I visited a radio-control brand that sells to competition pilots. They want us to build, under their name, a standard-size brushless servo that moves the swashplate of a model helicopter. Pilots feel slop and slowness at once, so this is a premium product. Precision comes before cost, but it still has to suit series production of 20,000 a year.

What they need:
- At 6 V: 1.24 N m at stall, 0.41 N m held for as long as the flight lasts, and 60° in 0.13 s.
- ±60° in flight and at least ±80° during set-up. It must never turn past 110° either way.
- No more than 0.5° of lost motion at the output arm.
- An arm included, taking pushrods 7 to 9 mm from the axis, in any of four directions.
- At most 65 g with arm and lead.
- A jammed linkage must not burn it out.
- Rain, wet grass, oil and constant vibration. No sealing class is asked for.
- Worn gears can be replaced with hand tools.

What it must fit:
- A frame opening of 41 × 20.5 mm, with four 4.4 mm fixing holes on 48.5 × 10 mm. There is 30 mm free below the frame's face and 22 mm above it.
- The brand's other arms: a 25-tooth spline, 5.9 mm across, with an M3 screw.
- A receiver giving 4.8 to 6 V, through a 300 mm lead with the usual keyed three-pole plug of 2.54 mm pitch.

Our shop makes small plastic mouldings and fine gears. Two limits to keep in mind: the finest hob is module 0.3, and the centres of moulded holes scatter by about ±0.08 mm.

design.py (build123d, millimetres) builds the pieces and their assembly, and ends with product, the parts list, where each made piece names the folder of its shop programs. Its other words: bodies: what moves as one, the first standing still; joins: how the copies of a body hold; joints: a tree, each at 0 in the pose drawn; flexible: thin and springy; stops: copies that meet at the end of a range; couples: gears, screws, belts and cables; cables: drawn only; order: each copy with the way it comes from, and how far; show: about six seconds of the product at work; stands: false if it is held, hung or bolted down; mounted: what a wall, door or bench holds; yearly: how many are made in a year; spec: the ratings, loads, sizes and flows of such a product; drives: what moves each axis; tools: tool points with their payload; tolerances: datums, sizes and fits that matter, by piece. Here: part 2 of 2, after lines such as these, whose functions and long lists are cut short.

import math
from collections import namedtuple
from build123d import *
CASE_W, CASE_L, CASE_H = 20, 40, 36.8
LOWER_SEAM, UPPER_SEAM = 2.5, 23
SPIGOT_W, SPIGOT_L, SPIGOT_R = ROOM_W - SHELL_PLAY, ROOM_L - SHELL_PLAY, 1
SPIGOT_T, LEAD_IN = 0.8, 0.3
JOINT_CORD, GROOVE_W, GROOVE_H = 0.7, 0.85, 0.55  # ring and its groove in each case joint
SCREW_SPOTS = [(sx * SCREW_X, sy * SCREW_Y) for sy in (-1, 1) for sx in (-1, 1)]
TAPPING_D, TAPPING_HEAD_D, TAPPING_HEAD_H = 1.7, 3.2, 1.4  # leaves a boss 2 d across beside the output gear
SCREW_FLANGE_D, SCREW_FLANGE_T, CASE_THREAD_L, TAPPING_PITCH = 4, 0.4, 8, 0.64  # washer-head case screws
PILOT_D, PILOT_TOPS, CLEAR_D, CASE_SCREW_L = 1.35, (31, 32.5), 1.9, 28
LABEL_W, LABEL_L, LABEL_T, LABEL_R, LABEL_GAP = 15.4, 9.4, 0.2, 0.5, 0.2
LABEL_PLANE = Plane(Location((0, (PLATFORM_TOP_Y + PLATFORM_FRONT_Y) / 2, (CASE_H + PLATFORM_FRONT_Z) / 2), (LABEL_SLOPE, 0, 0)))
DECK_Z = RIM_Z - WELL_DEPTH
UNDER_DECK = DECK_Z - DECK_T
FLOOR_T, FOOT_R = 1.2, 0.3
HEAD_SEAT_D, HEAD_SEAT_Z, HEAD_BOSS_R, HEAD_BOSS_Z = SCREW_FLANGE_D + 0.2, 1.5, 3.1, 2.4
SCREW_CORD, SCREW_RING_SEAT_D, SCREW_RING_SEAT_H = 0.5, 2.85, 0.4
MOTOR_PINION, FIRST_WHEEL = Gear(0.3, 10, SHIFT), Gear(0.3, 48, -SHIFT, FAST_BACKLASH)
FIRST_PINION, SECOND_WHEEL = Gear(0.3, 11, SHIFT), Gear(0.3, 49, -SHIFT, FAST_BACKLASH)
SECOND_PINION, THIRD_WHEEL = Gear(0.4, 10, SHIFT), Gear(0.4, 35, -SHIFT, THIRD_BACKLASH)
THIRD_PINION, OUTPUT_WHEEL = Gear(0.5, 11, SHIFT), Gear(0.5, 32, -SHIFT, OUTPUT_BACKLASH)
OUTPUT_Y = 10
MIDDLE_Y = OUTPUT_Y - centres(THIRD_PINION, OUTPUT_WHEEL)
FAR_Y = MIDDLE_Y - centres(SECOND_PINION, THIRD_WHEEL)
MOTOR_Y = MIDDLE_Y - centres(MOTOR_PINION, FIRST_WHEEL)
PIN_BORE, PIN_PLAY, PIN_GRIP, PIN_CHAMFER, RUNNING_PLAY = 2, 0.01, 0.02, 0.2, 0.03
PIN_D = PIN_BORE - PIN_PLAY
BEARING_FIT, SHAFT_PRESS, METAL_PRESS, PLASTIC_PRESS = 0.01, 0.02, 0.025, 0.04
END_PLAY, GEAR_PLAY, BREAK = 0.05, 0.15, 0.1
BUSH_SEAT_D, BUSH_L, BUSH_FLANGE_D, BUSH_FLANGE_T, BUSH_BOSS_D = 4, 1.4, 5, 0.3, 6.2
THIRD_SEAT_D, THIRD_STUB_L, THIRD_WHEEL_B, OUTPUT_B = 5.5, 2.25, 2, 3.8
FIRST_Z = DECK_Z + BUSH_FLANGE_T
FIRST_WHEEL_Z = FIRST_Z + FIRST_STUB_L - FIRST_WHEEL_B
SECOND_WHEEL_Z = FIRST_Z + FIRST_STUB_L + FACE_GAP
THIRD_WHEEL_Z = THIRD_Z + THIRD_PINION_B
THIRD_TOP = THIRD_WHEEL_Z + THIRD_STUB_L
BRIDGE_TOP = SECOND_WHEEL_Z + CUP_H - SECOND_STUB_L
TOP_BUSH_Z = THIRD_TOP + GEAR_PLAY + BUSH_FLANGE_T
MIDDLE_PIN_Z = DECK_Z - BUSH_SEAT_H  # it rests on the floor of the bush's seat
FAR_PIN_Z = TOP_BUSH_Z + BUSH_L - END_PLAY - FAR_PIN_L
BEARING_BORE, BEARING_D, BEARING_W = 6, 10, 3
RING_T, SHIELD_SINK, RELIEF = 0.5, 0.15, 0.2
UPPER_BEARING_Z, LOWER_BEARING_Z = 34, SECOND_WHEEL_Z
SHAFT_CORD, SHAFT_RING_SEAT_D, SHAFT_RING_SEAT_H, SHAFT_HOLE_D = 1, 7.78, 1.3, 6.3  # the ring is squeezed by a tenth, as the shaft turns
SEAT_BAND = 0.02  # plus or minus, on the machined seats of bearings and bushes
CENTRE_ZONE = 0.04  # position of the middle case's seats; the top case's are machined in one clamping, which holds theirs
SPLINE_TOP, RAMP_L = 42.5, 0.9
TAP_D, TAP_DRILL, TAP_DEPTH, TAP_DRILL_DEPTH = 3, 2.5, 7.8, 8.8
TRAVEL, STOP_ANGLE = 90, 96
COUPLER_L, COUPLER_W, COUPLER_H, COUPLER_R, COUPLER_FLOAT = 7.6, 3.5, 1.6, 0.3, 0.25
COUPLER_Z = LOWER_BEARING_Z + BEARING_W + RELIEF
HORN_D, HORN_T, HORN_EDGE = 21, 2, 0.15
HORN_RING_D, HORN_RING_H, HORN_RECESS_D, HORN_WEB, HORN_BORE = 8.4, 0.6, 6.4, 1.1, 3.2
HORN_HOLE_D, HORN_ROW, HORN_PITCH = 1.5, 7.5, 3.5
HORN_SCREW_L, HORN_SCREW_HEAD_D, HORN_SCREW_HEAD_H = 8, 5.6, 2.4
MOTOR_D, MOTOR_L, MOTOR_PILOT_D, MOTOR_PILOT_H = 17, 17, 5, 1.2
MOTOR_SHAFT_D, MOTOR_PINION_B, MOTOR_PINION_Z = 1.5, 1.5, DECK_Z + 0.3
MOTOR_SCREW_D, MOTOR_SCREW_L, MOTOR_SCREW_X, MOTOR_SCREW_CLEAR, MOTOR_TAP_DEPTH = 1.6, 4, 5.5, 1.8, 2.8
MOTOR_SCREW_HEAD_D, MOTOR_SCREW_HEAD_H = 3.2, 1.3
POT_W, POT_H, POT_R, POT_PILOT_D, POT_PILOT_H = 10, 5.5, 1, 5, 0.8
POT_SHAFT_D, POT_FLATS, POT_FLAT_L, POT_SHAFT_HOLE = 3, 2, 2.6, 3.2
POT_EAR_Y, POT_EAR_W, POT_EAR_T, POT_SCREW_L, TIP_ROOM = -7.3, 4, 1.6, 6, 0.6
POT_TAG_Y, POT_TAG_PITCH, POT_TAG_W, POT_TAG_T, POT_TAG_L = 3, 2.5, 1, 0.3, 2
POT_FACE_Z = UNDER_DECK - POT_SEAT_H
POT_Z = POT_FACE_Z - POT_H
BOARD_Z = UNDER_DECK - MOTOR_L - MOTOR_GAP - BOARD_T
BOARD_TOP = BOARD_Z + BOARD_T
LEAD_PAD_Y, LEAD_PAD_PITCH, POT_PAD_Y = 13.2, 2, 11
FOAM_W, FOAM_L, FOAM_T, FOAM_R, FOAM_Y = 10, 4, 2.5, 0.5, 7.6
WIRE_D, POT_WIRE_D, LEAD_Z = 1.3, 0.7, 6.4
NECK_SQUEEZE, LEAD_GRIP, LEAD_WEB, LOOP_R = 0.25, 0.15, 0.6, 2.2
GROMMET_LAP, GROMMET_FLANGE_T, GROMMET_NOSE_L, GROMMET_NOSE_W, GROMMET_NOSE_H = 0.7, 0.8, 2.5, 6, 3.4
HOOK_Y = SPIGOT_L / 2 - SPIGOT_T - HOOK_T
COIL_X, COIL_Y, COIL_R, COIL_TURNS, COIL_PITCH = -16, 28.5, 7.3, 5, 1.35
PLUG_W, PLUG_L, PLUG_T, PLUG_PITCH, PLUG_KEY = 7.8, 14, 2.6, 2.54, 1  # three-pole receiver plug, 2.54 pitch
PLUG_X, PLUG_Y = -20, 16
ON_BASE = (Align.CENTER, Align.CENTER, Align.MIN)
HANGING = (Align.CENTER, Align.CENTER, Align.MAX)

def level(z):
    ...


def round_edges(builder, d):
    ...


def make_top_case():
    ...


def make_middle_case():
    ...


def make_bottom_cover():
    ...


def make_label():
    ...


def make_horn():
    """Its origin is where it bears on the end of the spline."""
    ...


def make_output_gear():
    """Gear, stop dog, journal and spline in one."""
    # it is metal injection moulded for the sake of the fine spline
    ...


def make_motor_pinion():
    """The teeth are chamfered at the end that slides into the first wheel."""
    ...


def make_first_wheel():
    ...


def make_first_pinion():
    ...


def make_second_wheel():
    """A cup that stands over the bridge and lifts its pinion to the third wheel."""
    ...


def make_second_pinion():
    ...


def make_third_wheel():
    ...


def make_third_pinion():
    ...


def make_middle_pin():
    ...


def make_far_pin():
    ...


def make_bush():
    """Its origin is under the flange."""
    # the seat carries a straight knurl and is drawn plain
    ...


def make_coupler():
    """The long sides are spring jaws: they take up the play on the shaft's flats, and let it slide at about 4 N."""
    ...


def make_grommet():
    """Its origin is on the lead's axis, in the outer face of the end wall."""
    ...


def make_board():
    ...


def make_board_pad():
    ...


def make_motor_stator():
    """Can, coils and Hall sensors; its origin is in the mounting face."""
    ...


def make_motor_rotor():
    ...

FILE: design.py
def make_pot_body():
    """Its origin is in the mounting face."""
    with BuildPart() as pot:
        with BuildSketch():
            RectangleRounded(POT_W, POT_W, POT_R)
        extrude(amount=-POT_H)
        Cylinder((POT_PILOT_D - END_PLAY) / 2, POT_PILOT_H, align=ON_BASE)
        with BuildSketch(level(-POT_H)):
            SlotCenterPoint((0, POT_EAR_Y / 2), (0, POT_EAR_Y), POT_EAR_W)
            with Locations((0, POT_EAR_Y)):
                Circle(CLEAR_D / 2, mode=Mode.SUBTRACT)
        extrude(amount=POT_EAR_T)
        with Locations((0, POT_TAG_Y, -POT_H)), GridLocations(POT_TAG_PITCH, 1, 3, 1):
            Box(POT_TAG_W, POT_TAG_T, POT_TAG_L, align=HANGING)
        with Locations((0, 0, POT_PILOT_H)):
            Hole((POT_SHAFT_D + END_PLAY) / 2, POT_H)
    return pot.part


def make_pot_shaft():
    top, foot = COUPLER_Z + COUPLER_H + LEAD_IN - POT_FACE_Z, POT_PILOT_H - POT_H + END_PLAY
    with BuildPart() as shaft:
        with Locations((0, 0, foot)):
            Cylinder(POT_SHAFT_D / 2, top - POT_FLAT_L - foot, align=ON_BASE)
        with BuildSketch(level(top - POT_FLAT_L)):
            Circle(POT_SHAFT_D / 2)
            Rectangle(POT_FLATS, POT_SHAFT_D, mode=Mode.INTERSECT)
        extrude(amount=POT_FLAT_L)
        chamfer(shaft.edges().group_by(Axis.Z)[-1], LEAD_IN)
    return shaft.part


def make_inner_ring():
    with BuildPart() as ring:
        Cylinder(BEARING_BORE / 2 + RING_T, BEARING_W, align=ON_BASE)
        Hole(BEARING_BORE / 2)
        chamfer(round_edges(ring, BEARING_BORE), BREAK)
    return ring.part


def make_outer_ring():
    # balls, cage and shields are drawn as one with the outer ring
    with BuildPart() as ring:
        Cylinder(BEARING_D / 2, BEARING_W, align=ON_BASE)
        chamfer(ring.edges().filter_by(GeomType.CIRCLE), BREAK)
        with Locations((0, 0, 0), (0, 0, BEARING_W)):
            Cylinder(BEARING_D / 2 - RING_T, 2 * SHIELD_SINK, mode=Mode.SUBTRACT)
        Hole(BEARING_BORE / 2 + RING_T + END_PLAY)
    return ring.part


def make_o_ring(bore, cord):
    with BuildPart() as ring:
        Torus((bore + cord) / 2, cord / 2)
    return ring.part


def make_joint_ring():
    """An O-ring as it lies round a shell's spigot."""
    with BuildPart() as ring:
        with BuildSketch(mode=Mode.PRIVATE) as plan:
            RectangleRounded(SPIGOT_W + JOINT_CORD, SPIGOT_L + JOINT_CORD, SPIGOT_R + JOINT_CORD / 2)
        path = plan.wire()
        with BuildSketch(Plane(path @ 0, z_dir=path % 0)):
            Circle(JOINT_CORD / 2)
        sweep(path=path)
    return ring.part


def make_screw(d, length, head_d, head_h, point):
    """Cross-recessed pan head screw; its origin is under the head."""
    rim, crown = 0.45 * head_h, 0.25 * head_d
    with BuildPart() as screw:
        with BuildSketch(Plane.XZ):
            with BuildLine():
                Polyline((crown, head_h), (0, head_h), (0, -length), (0.3 * d, -length), (d / 2, point - length), (d / 2, 0), (head_d / 2, 0), (head_d / 2, rim))
                RadiusArc((head_d / 2, rim), (crown, head_h), -0.3 * head_d)
            make_face()
        revolve(axis=Axis.Z)
        for plane in (Plane.XZ, Plane.YZ):
            with BuildSketch(plane):
                Polygon((-0.55 * d, head_h), (-0.15 * d, 0.25 * head_h), (0.15 * d, 0.25 * head_h), (0.55 * d, head_h), align=None)
            extrude(amount=0.11 * d, both=True, mode=Mode.SUBTRACT)
    return screw.part


def make_case_screw():
    """Its flange covers the screw ring and bears on the cover all round it."""
    with BuildPart() as screw:
        add(make_screw(TAPPING_D, CASE_SCREW_L, TAPPING_HEAD_D, TAPPING_HEAD_H, PILOT_D))
        Cylinder(SCREW_FLANGE_D / 2, SCREW_FLANGE_T, align=ON_BASE)
    return screw.part


def make_plug():
    with BuildPart() as plug:
        Box(PLUG_W, PLUG_L, PLUG_T, align=(Align.CENTER, Align.MAX, Align.MIN))
        chamfer(plug.edges().filter_by(Axis.Y).group_by(Axis.Z)[-1], LEAD_IN)
        with Locations((-PLUG_W / 2 - PLUG_KEY, -PLUG_L, 0)):
            Box(PLUG_KEY, PLUG_L / 2, PLUG_KEY, align=Align.MIN)
        with Locations((0, -PLUG_L, PLUG_T / 2)), GridLocations(PLUG_PITCH, 1, 3, 1):
            Box(PLUG_KEY, PLUG_L, PLUG_KEY, mode=Mode.SUBTRACT)
    return plug.part


def lead_way(k):
    """One wire of the 300 mm lead: from its pad through the grommet and round a coil to the plug"""
    x, r = k * WIRE_D, COIL_R + k * WIRE_D
    nose, floor = CASE_L / 2 + GROMMET_FLANGE_T + GROMMET_NOSE_L, WIRE_D / 2
    way = [([k * LEAD_PAD_PITCH, LEAD_PAD_Y, BOARD_TOP], [0, 0.3, 1]), ([x, HOOK_Y, LEAD_Z], [0, 1, 0]), ([x, nose, LEAD_Z], [0, 1, 0])]
    eighths = 8 * COIL_TURNS + 2
    for n in range(eighths + 1):
        a = math.radians(90 + 45 * n)
        way.append(([COIL_X + r * math.cos(a), COIL_Y + r * math.sin(a), floor + COIL_PITCH * (eighths - n) / 8], [-math.sin(a), math.cos(a), 0]))
    way.append(([PLUG_X - k * PLUG_PITCH, PLUG_Y, PLUG_T / 2], [0, -1, 0]))
    return [["case", *point] for point in way]


def pot_way(k):
    """One wire from the potentiometer, with a loop that lets the board come out"""
    y, z, r = OUTPUT_Y + POT_TAG_Y, POT_Z - POT_TAG_L, LOOP_R
    way = (((y, z), (0, -1)), ((y - r, z - r), (-1, 0)), ((POT_PAD_Y - r, z - r), (-1, 0)), ((POT_PAD_Y - 2 * r, z - 2 * r), (0, -1)),
           ((POT_PAD_Y - r, z - 3 * r), (1, 0)), ((POT_PAD_Y, BOARD_TOP), (0, -1)))
    return [["case", [k * POT_TAG_PITCH, *point], [0, *heading]] for point, heading in way]


def gap_toward(gear, angle):
    """The turn that puts a tooth gap at this angle."""
    return angle + 180 / gear.teeth


def machined_seat(y, z, d):
    """A pressed seat in a shell, machined after moulding, with its band on both sides of the drawn size."""
    return {"at": [0, y, z], "d": d, "size": [-SEAT_BAND, SEAT_BAND]}


if __name__ == "__main__":
    bush, joint_ring = make_bush(), make_joint_ring()
    screw_ring = make_o_ring(TAPPING_D, SCREW_CORD)
    case_screw, inner_ring, outer_ring = make_case_screw(), make_inner_ring(), make_outer_ring()
    motor_screw = make_screw(MOTOR_SCREW_D, MOTOR_SCREW_L, MOTOR_SCREW_HEAD_D, MOTOR_SCREW_HEAD_H, RELIEF)
    UPSIDE_DOWN = (180, 0, 0)
    assembly = Compound(children=[
        Location() * make_middle_case(),  # Middle case-1
        Location() * make_top_case(),  # Top case-1
        Location() * make_bottom_cover(),  # Bottom cover-1
        LABEL_PLANE.offset(-LABEL_T).location * make_label(),  # Label-1
        Location((0, OUTPUT_Y, SPLINE_TOP)) * make_horn(),  # Horn-1
        Location((0, OUTPUT_Y, SPLINE_TOP + HORN_WEB)) * make_screw(TAP_D, HORN_SCREW_L, HORN_SCREW_HEAD_D, HORN_SCREW_HEAD_H, LEAD_IN),  # Horn screw-1
        Location((0, OUTPUT_Y, LOWER_BEARING_Z)) * make_output_gear(),  # Output gear-1
        Location((0, OUTPUT_Y, COUPLER_Z)) * make_coupler(),  # Coupler-1
        Location((0, OUTPUT_Y, UPPER_BEARING_Z)) * inner_ring,  # Upper bearing inner ring-1
        Location((0, OUTPUT_Y, UPPER_BEARING_Z)) * outer_ring,  # Upper bearing outer ring-1
        Location((0, OUTPUT_Y, LOWER_BEARING_Z)) * inner_ring,  # Lower bearing inner ring-1
        Location((0, OUTPUT_Y, LOWER_BEARING_Z)) * outer_ring,  # Lower bearing outer ring-1
        Location((0, MIDDLE_Y, THIRD_TOP), (0, 0, gap_toward(THIRD_PINION, 90))) * Rotation(UPSIDE_DOWN) * make_third_pinion(),  # Third pinion-1
        Location((0, MIDDLE_Y, THIRD_WHEEL_Z + THIRD_WHEEL_B), (0, 0, -90)) * Rotation(UPSIDE_DOWN) * make_third_wheel(),  # Third wheel-1
        Location((0, FAR_Y, BRIDGE_TOP), (0, 0, gap_toward(SECOND_PINION, 90))) * make_second_pinion(),  # Second pinion-1
        Location((0, FAR_Y, SECOND_WHEEL_Z), (0, 0, 90)) * make_second_wheel(),  # Second wheel-1
        Location((0, MIDDLE_Y, FIRST_Z), (0, 0, gap_toward(FIRST_PINION, -90))) * make_first_pinion(),  # First pinion-1
        Location((0, MIDDLE_Y, FIRST_WHEEL_Z), (0, 0, -90)) * make_first_wheel(),  # First wheel-1
        Location((0, MOTOR_Y, MOTOR_PINION_Z + MOTOR_PINION_B), (0, 0, gap_toward(MOTOR_PINION, 90))) * Rotation(UPSIDE_DOWN) * make_motor_pinion(),  # Motor pinion-1
        Location((0, MIDDLE_Y, MIDDLE_PIN_Z)) * make_middle_pin(),  # Middle pin-1
        Location((0, FAR_Y, FAR_PIN_Z)) * make_far_pin(),  # Far pin-1
        *[Location((0, y, z), (turn, 0, 0)) * bush for y, z, turn in ((MIDDLE_Y, TOP_BUSH_Z, 180), (FAR_Y, TOP_BUSH_Z, 180), (MIDDLE_Y, DECK_Z, 0))],  # Bush
        Location((0, MOTOR_Y, UNDER_DECK)) * make_motor_stator(),  # Motor stator-1
        Location((0, MOTOR_Y, UNDER_DECK)) * make_motor_rotor(),  # Motor rotor-1
        *[Location((side * MOTOR_SCREW_X, MOTOR_Y, DECK_Z)) * motor_screw for side in (-1, 1)],  # Motor screw
        Location((0, OUTPUT_Y, POT_FACE_Z)) * make_pot_body(),  # Potentiometer body-1
        Location((0, OUTPUT_Y, POT_FACE_Z)) * make_pot_shaft(),  # Potentiometer shaft-1
        Location((0, OUTPUT_Y + POT_EAR_Y, POT_Z), UPSIDE_DOWN) * make_screw(TAPPING_D, POT_SCREW_L, TAPPING_HEAD_D, TAPPING_HEAD_H, PILOT_D),  # Potentiometer screw-1
        Location((0, 0, BOARD_Z)) * make_board(),  # Board-1
        Location((0, FOAM_Y, FLOOR_T)) * make_board_pad(),  # Board pad-1
        Location((0, CASE_L / 2, LEAD_Z)) * make_grommet(),  # Grommet-1
        Location((PLUG_X, PLUG_Y, 0)) * make_plug(),  # Plug-1
        *[Location((0, 0, z + GROOVE_H / 2)) * joint_ring for z in (LOWER_SEAM, UPPER_SEAM)],  # Joint ring
        Location((0, OUTPUT_Y, UPPER_BEARING_Z + BEARING_W + SHAFT_RING_SEAT_H - SHAFT_CORD / 2)) * make_o_ring(BEARING_BORE, SHAFT_CORD),  # Shaft ring-1
        *[Location((x, y, HEAD_SEAT_Z + SCREW_RING_SEAT_H / 2)) * screw_ring for x, y in SCREW_SPOTS],  # Screw ring
        *[Location((x, y, HEAD_SEAT_Z), UPSIDE_DOWN) * case_screw for x, y in SCREW_SPOTS],  # Case screw
    ])

CASE_FINISH = "#454b4d plastic"
MOTOR = "brushless motor 17 x 17, 6 V 2.96 A stall, 8.9 mN m, 18,600 rpm, with three Hall sensors"
POT = "servo potentiometer 5 kOhm, 270 degrees, flatted 3 mm shaft"
MR106 = "ball bearing MR106ZZ 6x10x3"
UP, DOWN = [0, 0, 1], [0, 0, -1]

product = {
    "name": "Brushless swashplate servo",
    "yearly": 20000,
    "pieces": {
        "Top case": {"folder": "top_case", "material": "PA6-GF30", "finish": CASE_FINISH},
        "Middle case": {"folder": "middle_case", "material": "PA6-GF30", "finish": CASE_FINISH},
        "Bottom cover": {"folder": "bottom_cover", "material": "PA6-GF30", "finish": CASE_FINISH},
        "Label": {"folder": "label", "material": "PET", "finish": "#383d3f plastic"},
        "Horn": {"folder": "horn", "material": "PA6-GF30", "finish": CASE_FINISH},
        "Output gear": {"folder": "output_gear", "material": "case-hardening steel 16MnCr5", "finish": "nickel steel"},  # as a powder, MIM-8620
        "Coupler": {"folder": "coupler", "material": "acetal (POM)", "finish": "white plastic", "flexible": True},
        "Third pinion": {"folder": "third_pinion", "material": "case-hardening steel 16MnCr5", "finish": "blackened steel"},
        "Third wheel": {"folder": "third_wheel", "material": "case-hardening steel 16MnCr5", "finish": "blackened steel"},
        "Second pinion": {"folder": "second_pinion", "material": "case-hardening steel 16MnCr5", "finish": "blackened steel"},
        # the bar for the first and second wheels comes quenched and tempered, about 320 HB
        "Second wheel": {"folder": "second_wheel", "material": "alloy steel 42CrMo4", "finish": "blackened steel"},
        "First pinion": {"folder": "first_pinion", "material": "case-hardening steel 16MnCr5", "finish": "blackened steel"},
        "First wheel": {"folder": "first_wheel", "material": "alloy steel 42CrMo4", "finish": "blackened steel"},
        "Motor pinion": {"folder": "motor_pinion", "material": "brass C360", "finish": "brass"},
        "Middle pin": {"folder": "middle_pin", "material": "stainless steel 420", "finish": "steel"},
        "Far pin": {"folder": "far_pin", "material": "stainless steel 420", "finish": "steel"},
        "Bush": {"folder": "bush", "material": "brass C360", "finish": "brass"},
        "Board": {"folder": "board", "material": "FR4"},
        "Board pad": {"folder": "board_pad", "material": "foam", "finish": "black foam"},
        "Grommet": {"folder": "grommet", "material": "rubber NBR", "finish": "black rubber"},
        "Motor stator": {"bought": MOTOR, "material": "steel", "finish": "zinc steel", "grams": 14.6,
                         "threads": [{"male": False, "d": MOTOR_SCREW_D, "pitch": 0.35, "from": [side * MOTOR_SCREW_X, 0, 0],
                                      "to": [side * MOTOR_SCREW_X, 0, -MOTOR_TAP_DEPTH]} for side in (-1, 1)]},
        "Motor rotor": {"bought": MOTOR, "material": "steel", "finish": "steel", "grams": 3.4},
        "Potentiometer body": {"bought": POT, "material": "PBT-GF30", "finish": "black plastic", "grams": 1.2},
        "Potentiometer shaft": {"bought": POT, "material": "brass", "finish": "brass", "grams": 0.7},
        "Upper bearing inner ring": {"bought": MR106, "material": "bearing steel 100Cr6", "finish": "steel", "grams": 0.22},
        "Upper bearing outer ring": {"bought": MR106, "material": "bearing steel 100Cr6", "finish": "steel", "grams": 0.48},
        "Lower bearing inner ring": {"bought": MR106, "material": "bearing steel 100Cr6", "finish": "steel", "grams": 0.22},
        "Lower bearing outer ring": {"bought": MR106, "material": "bearing steel 100Cr6", "finish": "steel", "grams": 0.48},
        # the horn screw and the motor screws come with a locking patch on the thread
        "Horn screw": {"bought": "ISO7045 M3x8", "finish": "blackened steel"},
        "Motor screw": {"bought": "ISO7045 M1.6x4"},
        "Potentiometer screw": {"bought": "TAPPING 1.7x6"},
        "Case screw": {"bought": "washer-head tapping screw for plastics 1.7 x 28, flange 4", "material": "steel", "finish": "zinc steel", "grams": 0.57,
                       "threads": [{"male": True, "d": TAPPING_D, "pitch": -TAPPING_PITCH, "from": [0, 0, CASE_THREAD_L - CASE_SCREW_L], "to": [0, 0, -CASE_SCREW_L]}]},
        "Joint ring": {"bought": "O-ring 34 x 0.7 NBR, 50 Shore A", "material": "rubber NBR", "finish": "black rubber", "grams": 0.05},
        "Shaft ring": {"bought": "ORING 6x1"},
        "Screw ring": {"bought": "ORING 1.7x0.5"},
        "Plug": {"bought": "keyed three-pole receiver plug 2.54 mm, 3 A, on a 300 mm lead", "material": "PA6", "finish": "black plastic", "grams": 3},
    },
    "bodies": {
        "case": ["Middle case-1"],
        "output": ["Output gear-1", "Coupler-1", "Horn-1", "Horn screw-1", "Upper bearing inner ring-1", "Lower bearing outer ring-1", "Potentiometer shaft-1"],
        "third gear": ["Third pinion-1", "Third wheel-1"],
        "second gear": ["Second pinion-1", "Second wheel-1"],
        "first gear": ["First pinion-1", "First wheel-1"],
        "rotor": ["Motor rotor-1", "Motor pinion-1"],
    },
    "joins": [
        # the motor pinion is pressed on against an anvil under the shaft's rear end, which spares the motor's bearings
        ["Motor pinion-1", "Motor rotor-1", "press"], ["First pinion-1", "First wheel-1", "press"],
        ["Second pinion-1", "Second wheel-1", "press"], ["Third pinion-1", "Third wheel-1", "press"],
        ["Coupler-1", "Potentiometer shaft-1", "clamp"], ["Horn-1", "Output gear-1", "press"],
        # each bearing is pressed on its plastic seat and slides on its ground one, so that top case and output gear lift off
        ["Upper bearing outer ring-1", "Top case-1", "press"], ["Lower bearing inner ring-1", "Middle case-1", "press"],
        ["Bush-1", "Top case-1", "press"], ["Bush-2", "Top case-1", "press"], ["Bush-3", "Middle case-1", "press"],
        ["Far pin-1", "Middle case-1", "press"],
        ["Board-1", "Motor stator-1", "solder"],  # the six wires are soldered too, and stand under cables
        ["Label-1", "Top case-1", "glue"], ["Board pad-1", "Bottom cover-1", "glue"],
    ],
    "joints": [
        {"name": "output", "type": "hinge", "on": "case", "moves": "output", "at": [0, OUTPUT_Y, UPPER_BEARING_Z], "axis": UP, "range": [-TRAVEL, TRAVEL]},
        {"name": "third gear", "type": "hinge", "on": "case", "moves": "third gear", "at": [0, MIDDLE_Y, THIRD_WHEEL_Z], "axis": UP},
        {"name": "second gear", "type": "hinge", "on": "case", "moves": "second gear", "at": [0, FAR_Y, THIRD_WHEEL_Z], "axis": UP},
        {"name": "first gear", "type": "hinge", "on": "case", "moves": "first gear", "at": [0, MIDDLE_Y, FIRST_WHEEL_Z], "axis": UP},
        {"name": "rotor", "type": "hinge", "on": "case", "moves": "rotor", "at": [0, MOTOR_Y, UNDER_DECK], "axis": UP},
    ],
    "stops": [{"joint": "output", "at": end, "between": ["Output gear-1", "Top case-1"]} for end in (-STOP_ANGLE, STOP_ANGLE)],
    # teeth and pins run in grease, which is not drawn
    "couples": [
        {"follows": "third gear", "drive": "output", "ratio": -OUTPUT_WHEEL.teeth / THIRD_PINION.teeth, "between": ["Third pinion-1", "Output gear-1"]},
        {"follows": "second gear", "drive": "third gear", "ratio": -THIRD_WHEEL.teeth / SECOND_PINION.teeth, "between": ["Second pinion-1", "Third wheel-1"]},
        {"follows": "first gear", "drive": "second gear", "ratio": -SECOND_WHEEL.teeth / FIRST_PINION.teeth, "between": ["First pinion-1", "Second wheel-1"]},
        {"follows": "rotor", "drive": "first gear", "ratio": -FIRST_WHEEL.teeth / MOTOR_PINION.teeth, "between": ["Motor pinion-1", "First wheel-1"]},
    ],
    # 8.1 mN m at 2.7 A x 218 x 0.72 gives 1.27 N m at stall; 18,600 rpm / 218 gives 60 degrees in 0.117 s, or 0.125 s with running up and braking
    "drives": [{"joint": "output", "by": ["Motor stator-1", "Motor rotor-1"], "rated": 0.41, "peak": 1.24, "speed": 510, "brake": False}],
    # the payload is the pushrod's lasting pull at an inner horn hole, 54 N across the axis, given as a mass
    "tools": [{"on": "Horn-1", "at": [HORN_ROW, OUTPUT_Y, SPLINE_TOP + HORN_T], "payload_kg": 5.5}],
    # Rails: 4.8 to 6 V (7.4 V tolerated), 3 A peak, from the receiver through the red and black wires and a 4 A fuse; 3.3 V, 30 mA, from the board's regulator.
    # Motor: three phases from the six-MOSFET bridge (12 A), and three Hall sensors on 3.3 V, by eight pins soldered into the board.
    # Limits: a shunt under the bridge chops the current at 2.7 A in stalls and reversals; after 3 s of stall, or when the thermistor at the motor's pins passes 80 C, it falls to 0.9 A.
    # Potentiometer: 3.3 V, wiper and ground by three wires to the controller's converter. Command: pulses of 2.7 to 5 V on the white wire, timed by a 10 MHz crystal oscillator.
    # There is no brake and no stop button: the plug cuts the drive.
    # The lead is one flat cable of three bonded wires, drawn as three
    "cables": [*({"d": WIRE_D, "finish": f"{colour} plastic", "through": lead_way(k)} for k, colour in ((-1, "black"), (0, "red"), (1, "white"))),
               *({"d": POT_WIRE_D, "finish": f"{colour} plastic", "through": pot_way(k)} for k, colour in ((-1, "black"), (0, "yellow"), (1, "red")))],
    "order": [
        # the bore of each pressed pair is honed to size before it goes on its pin
        *({"group": f"{n.lower()} gear", "steps": [{"put": [f"{n} wheel-1"]}, {"put": [f"{n} pinion-1"], "from": way, "travel": 8}]}
          for n, way in (("First", UP), ("Second", UP), ("Third", DOWN))),
        {"group": "motor", "steps": [{"put": ["Motor stator-1", "Motor rotor-1"]}, {"put": ["Motor pinion-1"], "from": UP, "travel": 5}]},
        {"group": "output gear", "steps": [{"put": ["Output gear-1"]}, {"put": ["Coupler-1"], "from": DOWN, "travel": 8}]},
        {"group": "top", "steps": [
            {"put": ["Top case-1"]},
            {"put": ["Bush-1", "Bush-2", "Shaft ring-1"], "from": DOWN, "travel": 18},
            {"put": ["Upper bearing inner ring-1", "Upper bearing outer ring-1"], "from": DOWN, "travel": 18},
            {"put": ["Label-1"], "from": UP, "travel": 10}]},
        {"group": "cover", "steps": [
            {"put": ["Bottom cover-1"]},
            {"put": ["Board pad-1", "Joint ring-1"], "from": UP, "travel": 6}]},
        # mouth up: the potentiometer comes at mid travel, with its flats along the case
        {"put": ["Middle case-1"]},
        {"put": ["Potentiometer body-1", "Potentiometer shaft-1"], "from": DOWN, "travel": 30},
        {"put": ["Potentiometer screw-1"], "from": DOWN, "travel": 22},
        # deck up, on an anvil that reaches under bush and bridge: one arm holds the first gear while the other slides its pin in
        {"put": ["Bush-3", "Far pin-1"], "from": UP, "travel": 10},
        {"put": ["@first gear"], "path": [[0, 0, LEAD_IN], [CASE_W, 0, 0]]},
        {"put": ["Middle pin-1"], "from": UP, "travel": 10},
        {"put": ["Lower bearing inner ring-1", "Lower bearing outer ring-1"], "from": UP, "travel": 10},
        # still deck up, the case is set down over the motor
        {"put": ["@motor"], "from": DOWN, "travel": 25},
        {"put": ["Motor screw-1", "Motor screw-2"], "from": UP, "travel": 12},
        {"put": ["@second gear"], "from": UP, "travel": 12},
        {"put": ["@output gear"], "from": UP, "travel": 12},
        {"put": ["@third gear"], "from": UP, "travel": 18},
        {"put": ["Joint ring-2"], "from": UP, "travel": 22},
        {"put": ["@top"], "from": UP, "travel": 22},
        {"put": ["Horn-1"], "from": UP, "travel": 6},
        {"put": ["Horn screw-1"], "from": UP, "travel": 12},
        # mouth up again, resting on the lugs; the case screws take 0.06 N m
        {"put": ["Grommet-1"], "from": DOWN, "travel": 10},  # it comes on the lead, threaded before the wires are soldered
        {"put": ["Board-1"], "from": DOWN, "travel": 10},
        {"put": ["Plug-1"], "from": UP, "travel": 10},
        {"put": ["@cover"], "from": DOWN, "travel": 8},
        {"put": [f"Screw ring-{n}" for n in range(1, 5)], "from": DOWN, "travel": 5},
        {"put": [f"Case screw-{n}" for n in range(1, 5)], "from": DOWN, "travel": 32},
    ],
    "show": [{"move": {"output": angle}, "seconds": seconds} for angle, seconds in ((60, 1), (-60, 1.4), (25, 0.7), (-25, 0.5), (85, 1.2), (0, 1.2))],
    "tolerances": {
        "Top case": {"features": [machined_seat(OUTPUT_Y, UPPER_BEARING_Z + BEARING_W / 2, BEARING_D - PLASTIC_PRESS),
                                  *(machined_seat(y, TOP_BUSH_Z + BUSH_L / 2, BUSH_SEAT_D) for y in (MIDDLE_Y, FAR_Y))]},
        "Middle case": {"datums": [[0, (MOTOR_Y + MIDDLE_Y) / 2, UNDER_DECK], [0, MIDDLE_Y, DECK_Z - BUSH_L / 2], [0, MOTOR_Y, UNDER_DECK + MOTOR_PILOT_H / 2]],
                        "features": [machined_seat(OUTPUT_Y, LOWER_BEARING_Z + BEARING_W / 2, BEARING_BORE + PLASTIC_PRESS) | {"position": CENTRE_ZONE},
                                     machined_seat(MIDDLE_Y, DECK_Z - BUSH_L / 2, BUSH_SEAT_D) | {"position": CENTRE_ZONE},
                                     {"at": [0, MOTOR_Y, UNDER_DECK + MOTOR_PILOT_H / 2], "d": MOTOR_PILOT_D, "position": CENTRE_ZONE},
                                     {"at": [0, FAR_Y, (BRIDGE_TOP + FAR_PIN_Z) / 2], "d": PIN_D - PIN_GRIP, "position": CENTRE_ZONE}]},
    },
    "stands": False,
    "mounted": ["Top case-1"],
    "spec": {"grams": 58, "volts": 6, "watts": 15, "loads": [{"joint": "output", "newton_metres": 1.24}]},
}
